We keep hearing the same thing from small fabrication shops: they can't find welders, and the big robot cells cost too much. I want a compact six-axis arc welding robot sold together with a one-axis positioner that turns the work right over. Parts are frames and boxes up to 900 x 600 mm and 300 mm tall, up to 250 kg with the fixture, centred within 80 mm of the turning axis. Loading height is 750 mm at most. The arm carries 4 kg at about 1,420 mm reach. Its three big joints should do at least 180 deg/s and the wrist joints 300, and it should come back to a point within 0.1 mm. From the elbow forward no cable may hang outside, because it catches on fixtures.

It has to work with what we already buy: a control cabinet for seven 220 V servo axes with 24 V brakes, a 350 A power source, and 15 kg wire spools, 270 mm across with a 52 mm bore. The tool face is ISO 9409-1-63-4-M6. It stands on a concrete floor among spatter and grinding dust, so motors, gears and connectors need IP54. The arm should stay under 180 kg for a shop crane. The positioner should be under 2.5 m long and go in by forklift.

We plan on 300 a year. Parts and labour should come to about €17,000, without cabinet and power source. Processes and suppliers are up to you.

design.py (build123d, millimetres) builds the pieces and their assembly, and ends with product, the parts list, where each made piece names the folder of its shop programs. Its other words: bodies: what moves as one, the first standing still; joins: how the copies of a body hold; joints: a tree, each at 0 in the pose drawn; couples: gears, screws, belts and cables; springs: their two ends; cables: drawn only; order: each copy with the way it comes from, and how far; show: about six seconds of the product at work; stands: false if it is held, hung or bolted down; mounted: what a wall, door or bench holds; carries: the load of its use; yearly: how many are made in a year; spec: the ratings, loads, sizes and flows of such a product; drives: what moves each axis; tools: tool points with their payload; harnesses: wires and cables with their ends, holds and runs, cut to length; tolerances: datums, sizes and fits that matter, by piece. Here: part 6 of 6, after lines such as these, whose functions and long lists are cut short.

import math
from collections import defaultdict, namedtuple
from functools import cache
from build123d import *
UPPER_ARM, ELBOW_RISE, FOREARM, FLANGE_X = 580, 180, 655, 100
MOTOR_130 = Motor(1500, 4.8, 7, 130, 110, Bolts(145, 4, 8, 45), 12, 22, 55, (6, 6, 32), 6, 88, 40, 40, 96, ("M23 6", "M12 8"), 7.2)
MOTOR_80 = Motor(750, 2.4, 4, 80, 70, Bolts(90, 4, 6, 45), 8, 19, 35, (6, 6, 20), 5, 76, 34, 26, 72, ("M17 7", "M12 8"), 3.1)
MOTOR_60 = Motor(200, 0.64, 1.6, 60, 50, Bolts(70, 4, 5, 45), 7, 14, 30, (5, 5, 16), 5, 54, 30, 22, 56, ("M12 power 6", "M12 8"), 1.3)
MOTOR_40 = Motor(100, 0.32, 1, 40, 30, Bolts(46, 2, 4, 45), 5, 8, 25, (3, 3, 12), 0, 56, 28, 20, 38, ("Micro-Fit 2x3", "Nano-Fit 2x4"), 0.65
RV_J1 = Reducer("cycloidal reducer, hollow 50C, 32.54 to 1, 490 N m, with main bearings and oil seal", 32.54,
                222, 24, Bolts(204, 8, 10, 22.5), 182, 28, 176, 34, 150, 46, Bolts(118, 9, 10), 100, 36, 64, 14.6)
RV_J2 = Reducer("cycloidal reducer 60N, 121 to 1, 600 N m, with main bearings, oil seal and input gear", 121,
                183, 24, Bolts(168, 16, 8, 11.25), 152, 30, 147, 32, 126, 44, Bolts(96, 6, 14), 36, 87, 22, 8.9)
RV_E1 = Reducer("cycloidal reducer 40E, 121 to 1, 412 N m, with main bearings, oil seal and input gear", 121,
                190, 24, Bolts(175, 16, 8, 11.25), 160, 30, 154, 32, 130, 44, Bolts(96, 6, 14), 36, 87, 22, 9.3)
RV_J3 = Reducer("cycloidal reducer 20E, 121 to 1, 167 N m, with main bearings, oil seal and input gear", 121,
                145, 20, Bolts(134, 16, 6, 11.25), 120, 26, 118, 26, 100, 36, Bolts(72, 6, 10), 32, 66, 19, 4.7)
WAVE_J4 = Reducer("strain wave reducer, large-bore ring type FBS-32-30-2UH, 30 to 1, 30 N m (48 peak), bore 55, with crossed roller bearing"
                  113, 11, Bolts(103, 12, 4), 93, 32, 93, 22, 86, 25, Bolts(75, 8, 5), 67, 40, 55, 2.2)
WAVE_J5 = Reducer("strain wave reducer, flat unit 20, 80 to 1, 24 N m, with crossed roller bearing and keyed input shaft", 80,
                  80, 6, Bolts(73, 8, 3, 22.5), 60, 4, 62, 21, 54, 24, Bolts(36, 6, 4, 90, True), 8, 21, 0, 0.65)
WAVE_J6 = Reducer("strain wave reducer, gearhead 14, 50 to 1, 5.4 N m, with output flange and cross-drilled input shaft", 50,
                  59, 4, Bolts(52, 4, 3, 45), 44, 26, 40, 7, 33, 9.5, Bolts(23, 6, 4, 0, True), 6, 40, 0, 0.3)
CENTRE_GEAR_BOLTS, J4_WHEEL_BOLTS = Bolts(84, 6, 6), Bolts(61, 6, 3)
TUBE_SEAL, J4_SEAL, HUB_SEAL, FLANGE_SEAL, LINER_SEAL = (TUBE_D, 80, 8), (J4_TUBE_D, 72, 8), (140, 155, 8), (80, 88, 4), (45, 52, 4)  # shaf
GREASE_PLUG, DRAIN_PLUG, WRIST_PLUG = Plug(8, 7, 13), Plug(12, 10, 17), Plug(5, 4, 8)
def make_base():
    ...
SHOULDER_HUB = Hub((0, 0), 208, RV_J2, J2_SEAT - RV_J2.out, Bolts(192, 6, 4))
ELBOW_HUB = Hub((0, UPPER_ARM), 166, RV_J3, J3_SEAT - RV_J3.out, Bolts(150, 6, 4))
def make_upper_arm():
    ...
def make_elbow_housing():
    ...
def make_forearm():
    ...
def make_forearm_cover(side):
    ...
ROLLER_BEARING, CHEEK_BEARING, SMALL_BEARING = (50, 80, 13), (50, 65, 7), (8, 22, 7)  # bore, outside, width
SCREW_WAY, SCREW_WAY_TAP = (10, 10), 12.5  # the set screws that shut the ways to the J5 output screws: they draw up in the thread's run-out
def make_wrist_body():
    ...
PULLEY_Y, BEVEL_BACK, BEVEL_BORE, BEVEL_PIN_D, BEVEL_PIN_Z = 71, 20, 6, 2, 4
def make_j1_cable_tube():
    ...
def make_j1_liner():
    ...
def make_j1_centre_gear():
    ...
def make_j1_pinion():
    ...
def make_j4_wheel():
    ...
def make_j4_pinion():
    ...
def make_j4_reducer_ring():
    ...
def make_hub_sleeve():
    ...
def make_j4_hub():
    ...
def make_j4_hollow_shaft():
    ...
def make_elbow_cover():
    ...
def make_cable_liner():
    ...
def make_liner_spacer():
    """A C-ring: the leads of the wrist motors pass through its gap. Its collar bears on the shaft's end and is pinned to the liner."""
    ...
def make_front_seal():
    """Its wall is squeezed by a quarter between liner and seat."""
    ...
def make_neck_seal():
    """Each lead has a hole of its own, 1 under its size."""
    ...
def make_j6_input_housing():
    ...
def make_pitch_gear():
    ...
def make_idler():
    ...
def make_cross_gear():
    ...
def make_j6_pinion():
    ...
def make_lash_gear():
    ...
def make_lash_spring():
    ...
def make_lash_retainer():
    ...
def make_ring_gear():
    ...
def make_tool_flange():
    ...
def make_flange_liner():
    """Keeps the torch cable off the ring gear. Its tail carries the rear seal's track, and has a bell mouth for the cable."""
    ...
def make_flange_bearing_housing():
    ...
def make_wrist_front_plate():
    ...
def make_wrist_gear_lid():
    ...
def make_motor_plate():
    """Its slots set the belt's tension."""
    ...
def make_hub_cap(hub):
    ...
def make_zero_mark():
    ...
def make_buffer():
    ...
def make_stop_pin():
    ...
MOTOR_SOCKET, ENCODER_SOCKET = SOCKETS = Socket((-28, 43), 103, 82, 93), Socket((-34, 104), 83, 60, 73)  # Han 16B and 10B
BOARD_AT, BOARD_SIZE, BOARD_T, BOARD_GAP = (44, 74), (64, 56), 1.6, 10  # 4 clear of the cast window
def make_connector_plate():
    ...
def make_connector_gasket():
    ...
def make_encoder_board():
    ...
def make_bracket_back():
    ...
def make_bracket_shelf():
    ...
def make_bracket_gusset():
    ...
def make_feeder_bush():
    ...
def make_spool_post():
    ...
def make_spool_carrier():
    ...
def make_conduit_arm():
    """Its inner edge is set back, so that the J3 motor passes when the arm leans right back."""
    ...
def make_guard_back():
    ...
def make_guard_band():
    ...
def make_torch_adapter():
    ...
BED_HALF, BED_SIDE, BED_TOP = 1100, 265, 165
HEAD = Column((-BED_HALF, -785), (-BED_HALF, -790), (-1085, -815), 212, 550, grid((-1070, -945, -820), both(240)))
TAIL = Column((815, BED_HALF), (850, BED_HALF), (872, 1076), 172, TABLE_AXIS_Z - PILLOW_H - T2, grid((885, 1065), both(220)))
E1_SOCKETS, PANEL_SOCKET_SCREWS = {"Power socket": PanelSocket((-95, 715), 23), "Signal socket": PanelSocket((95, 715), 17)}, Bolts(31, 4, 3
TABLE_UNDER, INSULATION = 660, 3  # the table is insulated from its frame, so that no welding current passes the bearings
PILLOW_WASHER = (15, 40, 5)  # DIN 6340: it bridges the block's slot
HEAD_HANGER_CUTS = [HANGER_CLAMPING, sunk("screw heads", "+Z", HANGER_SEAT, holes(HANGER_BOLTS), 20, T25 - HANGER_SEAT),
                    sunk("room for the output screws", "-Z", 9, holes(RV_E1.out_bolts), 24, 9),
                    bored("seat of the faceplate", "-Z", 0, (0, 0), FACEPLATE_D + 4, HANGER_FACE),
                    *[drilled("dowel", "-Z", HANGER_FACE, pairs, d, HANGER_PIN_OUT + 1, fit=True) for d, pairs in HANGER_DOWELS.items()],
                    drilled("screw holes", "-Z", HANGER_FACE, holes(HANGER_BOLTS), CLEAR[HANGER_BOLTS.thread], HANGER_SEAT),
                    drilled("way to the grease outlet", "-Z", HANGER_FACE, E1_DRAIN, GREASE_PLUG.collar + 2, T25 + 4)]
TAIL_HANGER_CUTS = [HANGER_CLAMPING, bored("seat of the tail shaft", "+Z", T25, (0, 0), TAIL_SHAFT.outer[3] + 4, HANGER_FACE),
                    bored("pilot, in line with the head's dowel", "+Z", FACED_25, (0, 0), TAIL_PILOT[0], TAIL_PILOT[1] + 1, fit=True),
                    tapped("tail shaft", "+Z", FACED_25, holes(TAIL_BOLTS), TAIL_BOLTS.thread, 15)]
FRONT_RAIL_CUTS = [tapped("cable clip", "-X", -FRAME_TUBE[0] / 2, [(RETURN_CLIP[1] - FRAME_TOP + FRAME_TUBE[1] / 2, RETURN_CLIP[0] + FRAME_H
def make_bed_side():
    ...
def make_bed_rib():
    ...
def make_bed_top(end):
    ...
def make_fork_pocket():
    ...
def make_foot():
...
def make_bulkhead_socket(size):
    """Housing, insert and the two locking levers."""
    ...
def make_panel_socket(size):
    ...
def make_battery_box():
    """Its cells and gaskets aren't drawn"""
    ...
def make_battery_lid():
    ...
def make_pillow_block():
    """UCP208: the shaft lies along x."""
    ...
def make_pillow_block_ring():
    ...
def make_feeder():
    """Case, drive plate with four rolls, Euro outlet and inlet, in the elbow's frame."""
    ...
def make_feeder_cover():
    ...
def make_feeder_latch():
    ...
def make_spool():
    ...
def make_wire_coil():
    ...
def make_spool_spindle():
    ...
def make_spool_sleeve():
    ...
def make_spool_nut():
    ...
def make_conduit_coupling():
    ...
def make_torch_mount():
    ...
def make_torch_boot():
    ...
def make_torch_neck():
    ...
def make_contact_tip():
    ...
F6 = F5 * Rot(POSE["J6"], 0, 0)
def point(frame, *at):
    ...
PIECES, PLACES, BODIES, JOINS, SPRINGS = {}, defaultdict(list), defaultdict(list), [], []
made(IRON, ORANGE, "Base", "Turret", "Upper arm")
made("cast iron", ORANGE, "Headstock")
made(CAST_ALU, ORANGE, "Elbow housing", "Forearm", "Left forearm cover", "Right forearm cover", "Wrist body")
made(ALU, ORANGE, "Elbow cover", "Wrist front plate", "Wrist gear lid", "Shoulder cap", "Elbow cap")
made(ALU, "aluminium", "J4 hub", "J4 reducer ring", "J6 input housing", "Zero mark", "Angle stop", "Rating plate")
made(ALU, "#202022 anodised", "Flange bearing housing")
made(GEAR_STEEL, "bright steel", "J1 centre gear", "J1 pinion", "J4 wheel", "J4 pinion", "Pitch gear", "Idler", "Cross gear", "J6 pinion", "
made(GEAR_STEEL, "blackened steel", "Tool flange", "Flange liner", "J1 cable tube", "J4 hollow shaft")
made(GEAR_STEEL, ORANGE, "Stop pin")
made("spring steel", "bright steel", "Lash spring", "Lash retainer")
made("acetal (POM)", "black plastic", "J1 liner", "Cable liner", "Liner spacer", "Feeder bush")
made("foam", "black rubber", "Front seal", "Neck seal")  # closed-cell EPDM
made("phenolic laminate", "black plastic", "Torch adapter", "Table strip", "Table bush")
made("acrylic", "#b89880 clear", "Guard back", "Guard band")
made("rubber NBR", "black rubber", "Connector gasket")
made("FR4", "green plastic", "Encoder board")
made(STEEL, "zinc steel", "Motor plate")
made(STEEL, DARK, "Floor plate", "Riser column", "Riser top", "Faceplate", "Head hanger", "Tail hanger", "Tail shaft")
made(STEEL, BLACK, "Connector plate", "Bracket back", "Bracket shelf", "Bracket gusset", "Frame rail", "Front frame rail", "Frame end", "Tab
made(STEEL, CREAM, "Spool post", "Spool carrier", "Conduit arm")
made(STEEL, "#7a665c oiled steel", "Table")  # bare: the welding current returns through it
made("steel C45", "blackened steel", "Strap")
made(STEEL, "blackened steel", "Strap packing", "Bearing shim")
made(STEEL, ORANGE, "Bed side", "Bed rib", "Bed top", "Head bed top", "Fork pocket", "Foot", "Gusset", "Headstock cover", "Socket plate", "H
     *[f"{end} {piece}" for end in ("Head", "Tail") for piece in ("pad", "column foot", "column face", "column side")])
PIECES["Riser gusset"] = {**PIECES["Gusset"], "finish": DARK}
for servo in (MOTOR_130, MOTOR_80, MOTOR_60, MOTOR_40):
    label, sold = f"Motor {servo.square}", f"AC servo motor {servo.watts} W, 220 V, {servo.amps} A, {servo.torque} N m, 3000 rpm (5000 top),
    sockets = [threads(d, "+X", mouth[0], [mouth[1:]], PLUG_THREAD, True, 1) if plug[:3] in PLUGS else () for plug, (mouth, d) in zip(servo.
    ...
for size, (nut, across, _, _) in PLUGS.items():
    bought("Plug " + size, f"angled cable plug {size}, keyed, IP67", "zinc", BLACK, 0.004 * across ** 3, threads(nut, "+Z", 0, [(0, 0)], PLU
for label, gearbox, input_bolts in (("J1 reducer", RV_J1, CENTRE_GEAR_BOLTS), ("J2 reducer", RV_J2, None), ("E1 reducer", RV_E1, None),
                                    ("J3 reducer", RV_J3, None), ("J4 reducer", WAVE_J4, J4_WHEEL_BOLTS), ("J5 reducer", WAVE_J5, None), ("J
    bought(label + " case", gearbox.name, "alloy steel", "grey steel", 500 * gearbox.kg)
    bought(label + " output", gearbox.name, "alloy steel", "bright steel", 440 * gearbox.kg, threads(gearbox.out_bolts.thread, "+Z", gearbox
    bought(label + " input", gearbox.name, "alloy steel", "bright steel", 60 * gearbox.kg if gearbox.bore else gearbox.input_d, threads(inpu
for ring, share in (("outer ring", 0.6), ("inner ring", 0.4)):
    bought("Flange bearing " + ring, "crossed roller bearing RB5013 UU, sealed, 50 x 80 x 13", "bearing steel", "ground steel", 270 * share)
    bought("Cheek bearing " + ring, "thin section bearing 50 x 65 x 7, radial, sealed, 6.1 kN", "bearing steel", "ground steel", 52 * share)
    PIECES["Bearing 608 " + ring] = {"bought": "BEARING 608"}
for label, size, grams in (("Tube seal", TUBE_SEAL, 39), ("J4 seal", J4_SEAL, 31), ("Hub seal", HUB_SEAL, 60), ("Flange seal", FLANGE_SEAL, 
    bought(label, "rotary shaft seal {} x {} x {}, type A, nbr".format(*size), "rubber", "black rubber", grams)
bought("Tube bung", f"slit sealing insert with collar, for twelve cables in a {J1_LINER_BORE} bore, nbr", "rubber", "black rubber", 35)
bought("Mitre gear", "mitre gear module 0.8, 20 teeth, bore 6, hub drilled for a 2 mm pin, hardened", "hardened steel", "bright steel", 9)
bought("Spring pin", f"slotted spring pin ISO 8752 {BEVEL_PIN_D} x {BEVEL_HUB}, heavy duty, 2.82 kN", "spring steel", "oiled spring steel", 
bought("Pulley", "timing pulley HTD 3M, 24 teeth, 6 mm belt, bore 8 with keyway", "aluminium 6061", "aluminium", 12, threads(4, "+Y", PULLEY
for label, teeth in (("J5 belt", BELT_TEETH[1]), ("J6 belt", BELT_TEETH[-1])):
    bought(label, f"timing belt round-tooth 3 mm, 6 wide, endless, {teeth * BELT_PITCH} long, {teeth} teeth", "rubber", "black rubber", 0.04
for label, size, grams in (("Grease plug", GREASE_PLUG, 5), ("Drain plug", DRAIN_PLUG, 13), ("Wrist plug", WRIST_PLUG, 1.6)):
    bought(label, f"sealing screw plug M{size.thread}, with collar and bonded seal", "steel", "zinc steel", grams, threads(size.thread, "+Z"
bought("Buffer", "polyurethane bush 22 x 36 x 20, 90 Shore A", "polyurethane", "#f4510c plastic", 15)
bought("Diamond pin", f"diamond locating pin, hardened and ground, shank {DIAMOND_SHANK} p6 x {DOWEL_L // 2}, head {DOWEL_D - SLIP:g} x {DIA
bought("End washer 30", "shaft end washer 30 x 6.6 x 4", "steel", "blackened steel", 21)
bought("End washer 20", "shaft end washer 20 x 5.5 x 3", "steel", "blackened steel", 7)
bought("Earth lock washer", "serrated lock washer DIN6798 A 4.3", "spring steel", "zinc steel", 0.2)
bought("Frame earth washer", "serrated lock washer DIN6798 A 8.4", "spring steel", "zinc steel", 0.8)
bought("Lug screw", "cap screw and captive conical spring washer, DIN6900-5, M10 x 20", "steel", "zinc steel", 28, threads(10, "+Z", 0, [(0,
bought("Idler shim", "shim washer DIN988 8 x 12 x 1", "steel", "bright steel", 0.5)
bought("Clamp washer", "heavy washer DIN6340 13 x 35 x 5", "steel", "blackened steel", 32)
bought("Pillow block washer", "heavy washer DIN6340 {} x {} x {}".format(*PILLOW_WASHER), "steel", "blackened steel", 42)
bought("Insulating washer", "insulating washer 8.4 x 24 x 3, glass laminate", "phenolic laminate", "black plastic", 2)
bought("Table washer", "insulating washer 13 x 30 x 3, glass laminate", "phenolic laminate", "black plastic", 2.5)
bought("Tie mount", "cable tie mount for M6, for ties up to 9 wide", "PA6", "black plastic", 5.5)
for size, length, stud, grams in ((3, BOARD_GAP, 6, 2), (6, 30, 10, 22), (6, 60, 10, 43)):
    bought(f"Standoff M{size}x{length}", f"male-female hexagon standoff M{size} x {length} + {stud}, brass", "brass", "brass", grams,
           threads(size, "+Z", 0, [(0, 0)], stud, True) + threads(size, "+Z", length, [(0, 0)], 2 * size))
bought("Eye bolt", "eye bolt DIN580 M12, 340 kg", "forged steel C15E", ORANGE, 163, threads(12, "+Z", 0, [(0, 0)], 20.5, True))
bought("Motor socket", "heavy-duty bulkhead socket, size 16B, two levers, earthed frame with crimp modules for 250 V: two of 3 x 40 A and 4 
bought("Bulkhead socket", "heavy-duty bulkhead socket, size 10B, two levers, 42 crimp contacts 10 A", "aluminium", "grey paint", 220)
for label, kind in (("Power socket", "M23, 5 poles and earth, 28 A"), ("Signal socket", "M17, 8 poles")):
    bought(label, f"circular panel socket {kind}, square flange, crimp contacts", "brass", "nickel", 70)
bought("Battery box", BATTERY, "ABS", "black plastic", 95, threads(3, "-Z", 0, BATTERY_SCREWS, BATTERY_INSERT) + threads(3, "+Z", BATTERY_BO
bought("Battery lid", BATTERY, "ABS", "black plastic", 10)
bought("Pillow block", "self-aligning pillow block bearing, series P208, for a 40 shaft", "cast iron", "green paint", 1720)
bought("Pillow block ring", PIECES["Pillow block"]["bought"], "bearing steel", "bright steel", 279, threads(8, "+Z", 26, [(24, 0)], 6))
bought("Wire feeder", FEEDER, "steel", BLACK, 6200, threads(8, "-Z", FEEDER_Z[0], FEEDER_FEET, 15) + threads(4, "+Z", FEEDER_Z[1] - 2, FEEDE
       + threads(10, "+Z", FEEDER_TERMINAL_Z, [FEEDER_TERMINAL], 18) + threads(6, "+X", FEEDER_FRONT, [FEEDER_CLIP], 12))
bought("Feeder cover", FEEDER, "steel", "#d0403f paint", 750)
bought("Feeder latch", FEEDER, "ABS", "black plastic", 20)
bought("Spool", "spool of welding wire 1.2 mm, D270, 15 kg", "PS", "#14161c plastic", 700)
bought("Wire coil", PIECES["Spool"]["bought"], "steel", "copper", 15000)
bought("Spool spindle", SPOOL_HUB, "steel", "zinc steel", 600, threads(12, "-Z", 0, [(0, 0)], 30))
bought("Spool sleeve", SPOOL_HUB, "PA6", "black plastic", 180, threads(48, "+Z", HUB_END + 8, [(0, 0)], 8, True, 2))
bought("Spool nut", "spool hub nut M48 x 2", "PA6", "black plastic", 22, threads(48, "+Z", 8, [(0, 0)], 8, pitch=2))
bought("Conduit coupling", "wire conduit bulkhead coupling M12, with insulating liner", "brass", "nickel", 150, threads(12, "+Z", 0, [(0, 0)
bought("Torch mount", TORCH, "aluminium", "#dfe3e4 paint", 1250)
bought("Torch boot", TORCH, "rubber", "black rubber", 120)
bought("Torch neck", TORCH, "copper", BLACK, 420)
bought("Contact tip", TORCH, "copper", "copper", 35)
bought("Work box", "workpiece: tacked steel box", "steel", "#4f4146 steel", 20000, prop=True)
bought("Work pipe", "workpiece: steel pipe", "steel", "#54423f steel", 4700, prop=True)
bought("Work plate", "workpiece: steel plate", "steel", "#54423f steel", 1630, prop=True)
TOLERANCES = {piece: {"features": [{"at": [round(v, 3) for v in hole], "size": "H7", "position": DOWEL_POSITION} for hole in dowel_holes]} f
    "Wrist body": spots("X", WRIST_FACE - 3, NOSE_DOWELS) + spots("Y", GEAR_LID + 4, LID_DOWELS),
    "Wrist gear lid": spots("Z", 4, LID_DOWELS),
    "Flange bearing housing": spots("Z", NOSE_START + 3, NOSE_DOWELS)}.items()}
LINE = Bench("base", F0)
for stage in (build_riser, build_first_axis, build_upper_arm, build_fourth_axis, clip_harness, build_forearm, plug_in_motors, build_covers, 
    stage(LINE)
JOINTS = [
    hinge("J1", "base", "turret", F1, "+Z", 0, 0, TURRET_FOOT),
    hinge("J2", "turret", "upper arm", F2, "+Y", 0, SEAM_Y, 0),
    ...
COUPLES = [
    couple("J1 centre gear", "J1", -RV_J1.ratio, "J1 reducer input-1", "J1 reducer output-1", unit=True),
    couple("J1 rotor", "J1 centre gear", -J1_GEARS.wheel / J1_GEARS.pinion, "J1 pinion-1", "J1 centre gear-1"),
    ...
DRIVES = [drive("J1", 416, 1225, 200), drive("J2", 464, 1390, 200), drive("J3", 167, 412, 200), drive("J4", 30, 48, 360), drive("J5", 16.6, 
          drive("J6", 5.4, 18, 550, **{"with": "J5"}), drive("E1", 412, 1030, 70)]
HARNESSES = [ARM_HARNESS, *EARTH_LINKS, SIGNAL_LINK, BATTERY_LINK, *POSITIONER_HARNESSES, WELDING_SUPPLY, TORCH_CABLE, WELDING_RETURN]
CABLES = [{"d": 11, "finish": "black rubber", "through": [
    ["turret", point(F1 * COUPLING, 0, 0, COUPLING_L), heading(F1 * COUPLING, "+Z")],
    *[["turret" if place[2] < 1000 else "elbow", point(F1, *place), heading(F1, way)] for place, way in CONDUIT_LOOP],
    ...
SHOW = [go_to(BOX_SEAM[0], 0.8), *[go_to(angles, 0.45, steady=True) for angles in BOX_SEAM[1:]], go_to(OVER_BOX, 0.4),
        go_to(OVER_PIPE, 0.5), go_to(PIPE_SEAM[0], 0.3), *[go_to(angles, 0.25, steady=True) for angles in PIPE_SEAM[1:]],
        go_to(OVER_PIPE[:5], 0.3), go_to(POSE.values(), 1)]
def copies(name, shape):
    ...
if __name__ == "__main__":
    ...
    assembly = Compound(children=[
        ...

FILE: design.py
        *copies("J1 liner", make_j1_liner()),  # J1 liner
        *copies("J1 reducer case", make_reducer_case(RV_J1)),  # J1 reducer case
        *copies("J1 reducer output", make_reducer_output(RV_J1)),  # J1 reducer output
        *copies("J1 reducer input", make_reducer_input(RV_J1, bolts=CENTRE_GEAR_BOLTS)),  # J1 reducer input
        *copies("O-ring 175x2", make_pilot_ring(RV_J1)),  # O-ring 175x2
        *copies("J1 centre gear", make_j1_centre_gear()),  # J1 centre gear
        *copies("Screw M6x25", make_cap_screw(6, 25)),  # Screw M6x25
        *copies("Screw M10x40", make_cap_screw(10, 40)),  # Screw M10x40
        *copies("Stop pin", make_stop_pin()),  # Stop pin
        *copies("Buffer", make_buffer()),  # Buffer
        *copies("O-ring 95x2", make_o_ring(95)),  # O-ring 95x2
        *copies("Base", make_base()),  # Base
        *copies("Diamond pin", make_diamond_pin()),  # Diamond pin
        *copies("J1 cable tube", make_j1_cable_tube()),  # J1 cable tube
        *copies("Tube bung", make_tube_bung()),  # Tube bung
        *copies("Drain plug", make_grease_plug(DRAIN_PLUG)),  # Drain plug
        *copies("Screw M10x35", make_cap_screw(10, 35)),  # Screw M10x35
        *copies("Standoff M6x60", make_standoff(6, 10, 60, 10)),  # Standoff M6x60
        *copies("Tie mount", make_tie_mount()),  # Tie mount
        *copies("Screw M6x10", make_cap_screw(6, 10)),  # Screw M6x10
        *copies("Screw M16x40", make_cap_screw(16, 40)),  # Screw M16x40
        *copies("Motor 130 stator", make_motor_stator(MOTOR_130)),  # Motor 130 stator
        *copies("Motor 130 brake", make_motor_brake(MOTOR_130)),  # Motor 130 brake
        *copies("Motor 130 encoder", make_motor_encoder(MOTOR_130)),  # Motor 130 encoder
        *copies("Motor 130 rotor", make_motor_rotor(MOTOR_130)),  # Motor 130 rotor
        *copies("Key 22", make_key(MOTOR_130)),  # Key 22
        *copies("O-ring 113x2", make_o_ring(113)),  # O-ring 113x2
        *copies("J1 pinion", make_j1_pinion()),  # J1 pinion
        *copies("End washer 30", make_washer(6.6, 30, 4)),  # End washer 30
        *copies("Screw M6x35", make_cap_screw(6, 35)),  # Screw M6x35
        *copies("Screw M8x25", make_cap_screw(8, 25)),  # Screw M8x25
        *copies("Grease plug", make_grease_plug(GREASE_PLUG)),  # Grease plug
        *copies("J2 reducer case", make_reducer_case(RV_J2)),  # J2 reducer case
        *copies("J2 reducer output", make_reducer_output(RV_J2)),  # J2 reducer output
        *copies("J2 reducer input", make_reducer_input(RV_J2, MOTOR_130)),  # J2 reducer input
        *copies("O-ring 145x2", make_pilot_ring(RV_J2)),  # O-ring 145x2
        *copies("Screw M8x40", make_cap_screw(8, 40)),  # Screw M8x40
        *copies("Screw M6x20", make_cap_screw(6, 20)),  # Screw M6x20
        *copies("O-ring 60x2", make_o_ring(60)),  # O-ring 60x2
        *copies("Standoff M6x30", make_standoff(6, 10, 30, 10)),  # Standoff M6x30
        *copies("P-clip 11", make_p_clip(11)),  # P-clip 11
        *copies("P-clip 17", make_p_clip(17)),  # P-clip 17
        *copies("Upper arm", make_upper_arm()),  # Upper arm
        *copies("Screw M14x35", make_cap_screw(14, 35)),  # Screw M14x35
        *copies("Elbow housing", make_elbow_housing()),  # Elbow housing
        *copies("J3 reducer case", make_reducer_case(RV_J3)),  # J3 reducer case
        *copies("J3 reducer output", make_reducer_output(RV_J3)),  # J3 reducer output
        *copies("J3 reducer input", make_reducer_input(RV_J3, MOTOR_80)),  # J3 reducer input
        *copies("O-ring 114x2", make_pilot_ring(RV_J3)),  # O-ring 114x2
        *copies("Screw M6x30", make_cap_screw(6, 30)),  # Screw M6x30
        *copies("Motor 80 stator", make_motor_stator(MOTOR_80)),  # Motor 80 stator
        *copies("Motor 80 brake", make_motor_brake(MOTOR_80)),  # Motor 80 brake
        *copies("Motor 80 encoder", make_motor_encoder(MOTOR_80)),  # Motor 80 encoder
        *copies("Motor 80 rotor", make_motor_rotor(MOTOR_80)),  # Motor 80 rotor
        *copies("Key 19", make_key(MOTOR_80)),  # Key 19
        *copies("O-ring 73x2", make_o_ring(73)),  # O-ring 73x2
        *copies("Screw M5x20", make_cap_screw(5, 20)),  # Screw M5x20
        *copies("O-ring 45x2", make_o_ring(45)),  # O-ring 45x2
        *copies("Screw M10x30", make_cap_screw(10, 30)),  # Screw M10x30
        *copies("Shoulder cap", make_hub_cap(SHOULDER_HUB)),  # Shoulder cap
        *copies("Screw M4x10", make_cap_screw(4, 10)),  # Screw M4x10
        *copies("Elbow cap", make_hub_cap(ELBOW_HUB)),  # Elbow cap
        *copies("P-clip 22", make_p_clip(22)),  # P-clip 22
        *copies("J4 reducer ring", make_j4_reducer_ring()),  # J4 reducer ring
        *copies("J4 reducer case", make_reducer_case(WAVE_J4)),  # J4 reducer case
        *copies("J4 reducer output", make_reducer_output(WAVE_J4)),  # J4 reducer output
        *copies("J4 reducer input", make_reducer_input(WAVE_J4, bolts=J4_WHEEL_BOLTS)),  # J4 reducer input
        *copies("Screw M4x20", make_cap_screw(4, 20)),  # Screw M4x20
        *copies("J4 wheel", make_j4_wheel()),  # J4 wheel
        *copies("Screw M4x16", make_cap_screw(4, 16)),  # Screw M4x16
        *copies("Motor 60 stator", make_motor_stator(MOTOR_60)),  # Motor 60 stator
        *copies("Motor 60 brake", make_motor_brake(MOTOR_60)),  # Motor 60 brake
        *copies("Motor 60 encoder", make_motor_encoder(MOTOR_60)),  # Motor 60 encoder
        *copies("Motor 60 rotor", make_motor_rotor(MOTOR_60)),  # Motor 60 rotor
        *copies("Key 14", make_key(MOTOR_60)),  # Key 14
        *copies("O-ring 53x2", make_o_ring(53)),  # O-ring 53x2
        *copies("J4 pinion", make_j4_pinion()),  # J4 pinion
        *copies("End washer 20", make_washer(5.5, 20, 3)),  # End washer 20
        *copies("Screw M5x16", make_cap_screw(5, 16)),  # Screw M5x16
        *copies("J4 hub", make_j4_hub()),  # J4 hub
        *copies("Hub sleeve", make_hub_sleeve()),  # Hub sleeve
        *copies("J4 hollow shaft", make_j4_hollow_shaft()),  # J4 hollow shaft
        *copies("Liner spacer", make_liner_spacer()),  # Liner spacer
        *copies("Cable liner", make_cable_liner()),  # Cable liner
        *copies("Set screw M4x8", make_set_screw(4, 8)),  # Set screw M4x8
        *copies("O-ring 61x2", make_o_ring(61)),  # O-ring 61x2
        *copies("J4 seal", make_shaft_seal(*J4_SEAL)),  # J4 seal
        *copies("Elbow cover", make_elbow_cover()),  # Elbow cover
        *copies("Hub seal", make_shaft_seal(*HUB_SEAL)),  # Hub seal
        *copies("Screw M4x22", make_cap_screw(4, 22)),  # Screw M4x22
        *copies("Forearm", make_forearm()),  # Forearm
        *copies("Front seal", make_front_seal()),  # Front seal
        *copies("Neck seal", make_neck_seal()),  # Neck seal
        *copies("Wrist body", make_wrist_body()),  # Wrist body
        *copies("Cross gear", make_cross_gear()),  # Cross gear
        *copies("Bearing 608 outer ring", make_bearing_ring(SMALL_BEARING, outer=True)),  # Bearing 608 outer ring
        *copies("Bearing 608 inner ring", make_bearing_ring(SMALL_BEARING, outer=False)),  # Bearing 608 inner ring
        *copies("Mitre gear", make_mitre_gear()),  # Mitre gear
        *copies("Spring pin", make_spring_pin(BEVEL_PIN_D, BEVEL_HUB)),  # Spring pin
        *copies("Dowel 8x18", make_dowel(8, 18)),  # Dowel 8x18
        *copies("Idler shim", make_washer(8, 12, 1)),  # Idler shim
        *copies("Idler", make_idler()),  # Idler
        *copies("Dowel 3x16", make_dowel(3, 16)),  # Dowel 3x16
        *copies("Wrist gear lid", make_wrist_gear_lid()),  # Wrist gear lid
        *copies("Screw M3x12", make_cap_screw(3, 12)),  # Screw M3x12
        *copies("J6 reducer case", make_reducer_case(WAVE_J6)),  # J6 reducer case
        *copies("J6 reducer output", make_reducer_output(WAVE_J6)),  # J6 reducer output
        *copies("J6 reducer input", make_reducer_input(WAVE_J6)),  # J6 reducer input
        *copies("Dowel 4x10", make_dowel(4, 10)),  # Dowel 4x10
        *copies("Screw M3x10", make_cap_screw(3, 10)),  # Screw M3x10
        *copies("Liner seal", make_shaft_seal(*LINER_SEAL)),  # Liner seal
        *copies("J6 pinion", make_j6_pinion()),  # J6 pinion
        *copies("Lash gear", make_lash_gear()),  # Lash gear
        *copies("Lash spring", make_lash_spring()),  # Lash spring
        *copies("Lash retainer", make_lash_retainer()),  # Lash retainer
        *copies("Screw M4x14", make_cap_screw(4, 14)),  # Screw M4x14
        *copies("Wrist front plate", make_wrist_front_plate()),  # Wrist front plate
        *copies("Flange bearing housing", make_flange_bearing_housing()),  # Flange bearing housing
        *copies("Flange bearing outer ring", make_bearing_ring(ROLLER_BEARING, outer=True)),  # Flange bearing outer ring
        *copies("Flange bearing inner ring", make_bearing_ring(ROLLER_BEARING, outer=False)),  # Flange bearing inner ring
        *copies("Flange seal", make_shaft_seal(*FLANGE_SEAL)),  # Flange seal
        *copies("Tool flange", make_tool_flange()),  # Tool flange
        *copies("Ring gear", make_ring_gear()),  # Ring gear
        *copies("Screw M3x16", make_cap_screw(3, 16)),  # Screw M3x16
        *copies("Flange liner", make_flange_liner()),  # Flange liner
        *copies("Screw M3x30", make_cap_screw(3, 30)),  # Screw M3x30
        *copies("Wrist plug", make_grease_plug(WRIST_PLUG)),  # Wrist plug
        *copies("J5 reducer case", make_reducer_case(WAVE_J5)),  # J5 reducer case
        *copies("J5 reducer output", make_reducer_output(WAVE_J5)),  # J5 reducer output
        *copies("J5 reducer input", make_reducer_input(WAVE_J5)),  # J5 reducer input
        *copies("Key 8", make_key(MOTOR_40)),  # Key 8
        *copies("Screw M4x18", make_cap_screw(4, 18)),  # Screw M4x18
        *copies("Set screw M10x10", make_set_screw(*SCREW_WAY)),  # Set screw M10x10
        *copies("J6 input housing", make_j6_input_housing()),  # J6 input housing
        *copies("Cheek bearing outer ring", make_bearing_ring(CHEEK_BEARING, outer=True)),  # Cheek bearing outer ring
        *copies("Cheek bearing inner ring", make_bearing_ring(CHEEK_BEARING, outer=False)),  # Cheek bearing inner ring
        *copies("Pitch gear", make_pitch_gear()),  # Pitch gear
        *copies("Motor 40 stator", make_motor_stator(MOTOR_40)),  # Motor 40 stator
        *copies("Motor 40 brake", make_motor_brake(MOTOR_40)),  # Motor 40 brake
        *copies("Motor 40 encoder", make_motor_encoder(MOTOR_40)),  # Motor 40 encoder
        *copies("Motor 40 rotor", make_motor_rotor(MOTOR_40)),  # Motor 40 rotor

        *copies("Motor plate", make_motor_plate()),  # Motor plate
        *copies("Pulley", make_pulley()),  # Pulley
        *copies("Set screw M4x4", make_set_screw(4, 4)),  # Set screw M4x4
        *copies("J5 belt", make_belt(1)),  # J5 belt
        *copies("J6 belt", make_belt(-1)),  # J6 belt
        *copies("Zero mark", make_zero_mark()),  # Zero mark
        *copies("Screw M4x12", make_cap_screw(4, 12)),  # Screw M4x12
        *copies("Plug M23", make_plug("M23")),  # Plug M23
        *copies("Plug M12", make_plug("M12")),  # Plug M12
        *copies("Plug M17", make_plug("M17")),  # Plug M17
        *copies("Connector plate", make_connector_plate()),  # Connector plate
        *copies("Motor socket", make_bulkhead_socket(MOTOR_SOCKET)),  # Motor socket
        *copies("Bulkhead socket", make_bulkhead_socket(ENCODER_SOCKET)),  # Bulkhead socket
        *copies("Earth lock washer", make_washer(4.3, 8, 0.5)),  # Earth lock washer
        *copies("Earth screw", make_cap_screw(4, 6)),  # Earth screw
        *copies("Standoff M3x10", make_standoff(3, 5.5, BOARD_GAP, 6)),  # Standoff M3x10
        *copies("Encoder board", make_encoder_board()),  # Encoder board
        *copies("Screw M3x6", make_cap_screw(3, 6)),  # Screw M3x6
        *copies("Connector gasket", make_connector_gasket()),  # Connector gasket
        *copies("Left forearm cover", make_forearm_cover(1)),  # Left forearm cover
        *copies("Right forearm cover", make_forearm_cover(-1)),  # Right forearm cover
        *copies("Bracket back", make_bracket_back()),  # Bracket back
        *copies("Bracket shelf", make_bracket_shelf()),  # Bracket shelf
        *copies("Bracket gusset", make_bracket_gusset()),  # Bracket gusset
        *copies("Screw M8x20", make_cap_screw(8, 20)),  # Screw M8x20
        *copies("Feeder bush", make_feeder_bush()),  # Feeder bush
        *copies("Wire feeder", make_feeder()),  # Wire feeder
        *copies("Feeder cover", make_feeder_cover()),  # Feeder cover
        *copies("Feeder latch", make_feeder_latch()),  # Feeder latch
        *copies("Insulating washer", make_washer(8.4, 24, 3)),  # Insulating washer
        *copies("Screw M8x35", make_cap_screw(8, 35)),  # Screw M8x35
        *copies("Spool post", make_spool_post()),  # Spool post
        *copies("Spool carrier", make_spool_carrier()),  # Spool carrier
        *copies("Conduit arm", make_conduit_arm()),  # Conduit arm
        *copies("Conduit coupling", make_conduit_coupling()),  # Conduit coupling
        *copies("Nut M12", make_nut()),  # Nut M12
        *copies("Guard back", make_guard_back()),  # Guard back
        *copies("Washer M5", make_washer(5.3, 10, 1)),  # Washer M5
        *copies("Screw M5x10", make_cap_screw(5, 10)),  # Screw M5x10
        *copies("Spool spindle", make_spool_spindle()),  # Spool spindle
        *copies("Spool sleeve", make_spool_sleeve()),  # Spool sleeve
        *copies("Guard band", make_guard_band()),  # Guard band
        *copies("Screw M8x16", make_cap_screw(8, 16)),  # Screw M8x16
        *copies("Spool", make_spool()),  # Spool
        *copies("Wire coil", make_wire_coil()),  # Wire coil
        *copies("Spool nut", make_spool_nut()),  # Spool nut
        *copies("Dowel 6x12", make_dowel(6, 12)),  # Dowel 6x12
        *copies("Torch adapter", make_torch_adapter()),  # Torch adapter
        *copies("Washer M6", make_washer(6.4, 12, 1.6)),  # Washer M6
        *copies("Torch mount", make_torch_mount()),  # Torch mount
        *copies("Torch boot", make_torch_boot()),  # Torch boot
        *copies("Torch neck", make_torch_neck()),  # Torch neck
        *copies("Contact tip", make_contact_tip()),  # Contact tip
        *copies("Bed top", make_bed_top(BED_HALF)),  # Bed top
        *copies("Head bed top", make_bed_top(-BED_HALF)),  # Head bed top
        *copies("Bed side", make_bed_side()),  # Bed side
        *copies("Bed rib", make_bed_rib()),  # Bed rib
        *copies("Fork pocket", make_fork_pocket()),  # Fork pocket
        *copies("Foot", make_foot()),  # Foot
        *copies("Gusset", make_gusset()),  # Gusset
        *copies("Head pad", make_pad(HEAD)),  # Head pad
        *copies("Tail pad", make_pad(TAIL)),  # Tail pad
        *copies("Head column foot", make_column_foot(HEAD)),  # Head column foot
        *copies("Head column face", make_column_face(HEAD)),  # Head column face
        *copies("Head column side", make_column_side(HEAD)),  # Head column side
        *copies("Head plate", make_head_plate()),  # Head plate
        *copies("Washer M16", make_washer(17, 30, 3)),  # Washer M16
        *copies("Bolt M16x35", make_hex_bolt(16, 35)),  # Bolt M16x35
        *copies("Tail column foot", make_column_foot(TAIL)),  # Tail column foot
        *copies("Tail column face", make_column_face(TAIL)),  # Tail column face
        *copies("Tail column side", make_column_side(TAIL)),  # Tail column side
        *copies("Tail plate", make_tail_plate()),  # Tail plate
        *copies("Rating plate", make_rating_plate()),  # Rating plate
        *copies("Headstock", make_headstock()),  # Headstock
        *copies("Dowel 8x40", make_dowel(8, 40)),  # Dowel 8x40
        *copies("Frame earth washer", make_washer(8.4, 15, 0.8)),  # Frame earth washer
        *copies("Screw M8x12", make_cap_screw(8, 12)),  # Screw M8x12
        *copies("Bolt M12x35", make_hex_bolt(12, 35)),  # Bolt M12x35
        *copies("Eye bolt", make_eye_bolt()),  # Eye bolt
        *copies("E1 reducer case", make_reducer_case(RV_E1)),  # E1 reducer case
        *copies("E1 reducer output", make_reducer_output(RV_E1)),  # E1 reducer output
        *copies("E1 reducer input", make_reducer_input(RV_E1, MOTOR_130)),  # E1 reducer input
        *copies("O-ring 153x2", make_pilot_ring(RV_E1)),  # O-ring 153x2
        *copies("Headstock cover", make_headstock_cover()),  # Headstock cover
        *copies("Socket plate", make_socket_plate()),  # Socket plate
        *copies("Power socket", make_panel_socket(E1_SOCKETS["Power socket"])),  # Power socket
        *copies("Signal socket", make_panel_socket(E1_SOCKETS["Signal socket"])),  # Signal socket
        *copies("Battery box", make_battery_box()),  # Battery box
        *copies("Battery lid", make_battery_lid()),  # Battery lid
        *copies("Screw M3x8", make_cap_screw(3, 8)),  # Screw M3x8
        *copies("Screw M5x12", make_cap_screw(5, 12)),  # Screw M5x12
        *copies("Bearing shim", make_bearing_shim()),  # Bearing shim
        *copies("Faceplate", make_faceplate()),  # Faceplate
        *copies("Dowel 20x24", make_dowel(20, 24)),  # Dowel 20x24
        *copies("Dowel 10x24", make_dowel(10, 24)),  # Dowel 10x24
        *copies("Front frame rail", make_frame_rail(FRONT_RAIL_CUTS)),  # Front frame rail
        *copies("Frame rail", make_frame_rail()),  # Frame rail
        *copies("Frame end", make_frame_end()),  # Frame end
        *copies("Table lug", make_table_lug()),  # Table lug
        *copies("Head hanger", make_hanger(HEAD_HANGER_CUTS)),  # Head hanger
        *copies("Tail hanger", make_hanger(TAIL_HANGER_CUTS)),  # Tail hanger
        *copies("Tail shaft", make_tail_shaft()),  # Tail shaft
        *copies("Screw M10x90", make_cap_screw(10, 90)),  # Screw M10x90
        *copies("Pillow block", make_pillow_block()),  # Pillow block
        *copies("Pillow block ring", make_pillow_block_ring()),  # Pillow block ring
        *copies("Set screw M8x8", make_set_screw(8, 8)),  # Set screw M8x8
        *copies("Screw M12x30", make_cap_screw(12, 30)),  # Screw M12x30
        *copies("Pillow block washer", make_washer(*PILLOW_WASHER)),  # Pillow block washer
        *copies("Bolt M14x45", make_hex_bolt(14, 45)),  # Bolt M14x45
        *copies("Hood front", make_hood_end(notch=True)),  # Hood front
        *copies("Hood flange", make_hood_flange()),  # Hood flange
        *copies("Hood back", make_hood_end(notch=False)),  # Hood back
        *copies("Hood slope", make_hood_slope()),  # Hood slope
        *copies("Hood top", make_hood_top()),  # Hood top
        *copies("Bolt M8x35", make_hex_bolt(8, 35)),  # Bolt M8x35
        *copies("Table strip", make_table_strip()),  # Table strip
        *copies("Table washer", make_washer(13, 30, INSULATION)),  # Table washer
        *copies("Table", make_table()),  # Table
        *copies("Table bush", make_table_bush()),  # Table bush
        *copies("Washer M12", make_washer(13, 24, 2.5)),  # Washer M12
        *copies("Screw M12x45", make_cap_screw(12, 45)),  # Screw M12x45
        *copies("Work plate", make_work_plate()),  # Work plate
        *copies("Screw M12x40", make_cap_screw(12, 40)),  # Screw M12x40
        *copies("Work box", make_work_box()),  # Work box
        *copies("Work pipe", make_work_pipe()),  # Work pipe
        *copies("Strap packing", make_strap_packing()),  # Strap packing
        *copies("Strap", make_strap()),  # Strap
        *copies("Lug screw", make_lug_screw()),  # Lug screw
        *copies("Angle stop", make_angle_stop()),  # Angle stop
        *copies("Clamp washer", make_washer(13, 35, 5)),  # Clamp washer
        *copies("Screw M12x70", make_cap_screw(12, 70)),  # Screw M12x70
        *copies("Black P-clip 15", make_p_clip(15)),  # Black P-clip 15
    ])

product = {
    "name": "Six-axis arc welding robot with positioner",
    "yearly": 300,
    "pieces": PIECES,
    "tolerances": TOLERANCES,
    "bodies": dict(BODIES),
    "joins": JOINS,
    "joints": JOINTS,
    "couples": COUPLES,
    "springs": SPRINGS,
    "drives": DRIVES,
    "tools": [{"on": "Tool flange-1", "at": point(F6, FLANGE_X, 0, 0), "payload_kg": 4}],
    "harnesses": HARNESSES,
    "cables": CABLES,
    "order": LINE.steps,
    "show": SHOW,
    "carries": [{"on": ["Table-1"], "newtons": 2500}, {"on": ["Bracket shelf-1"], "newtons": 100}],
    "stands": False,
    "mounted": ["Floor plate-1", *[f"Foot-{k + 1}" for k in range(len(PLACES["Foot"]))]],  # anchored to the floor
    # The bare arm weighs about 160 kg. Estimated: welding gear 32, riser 95, positioner with work 760.
    "spec": {"grams": (160 + 32 + 95 + 760) * 1000, "ip": 54},  # IP54 is that of motors, plugs, sockets, gear rooms, base and forearm
}
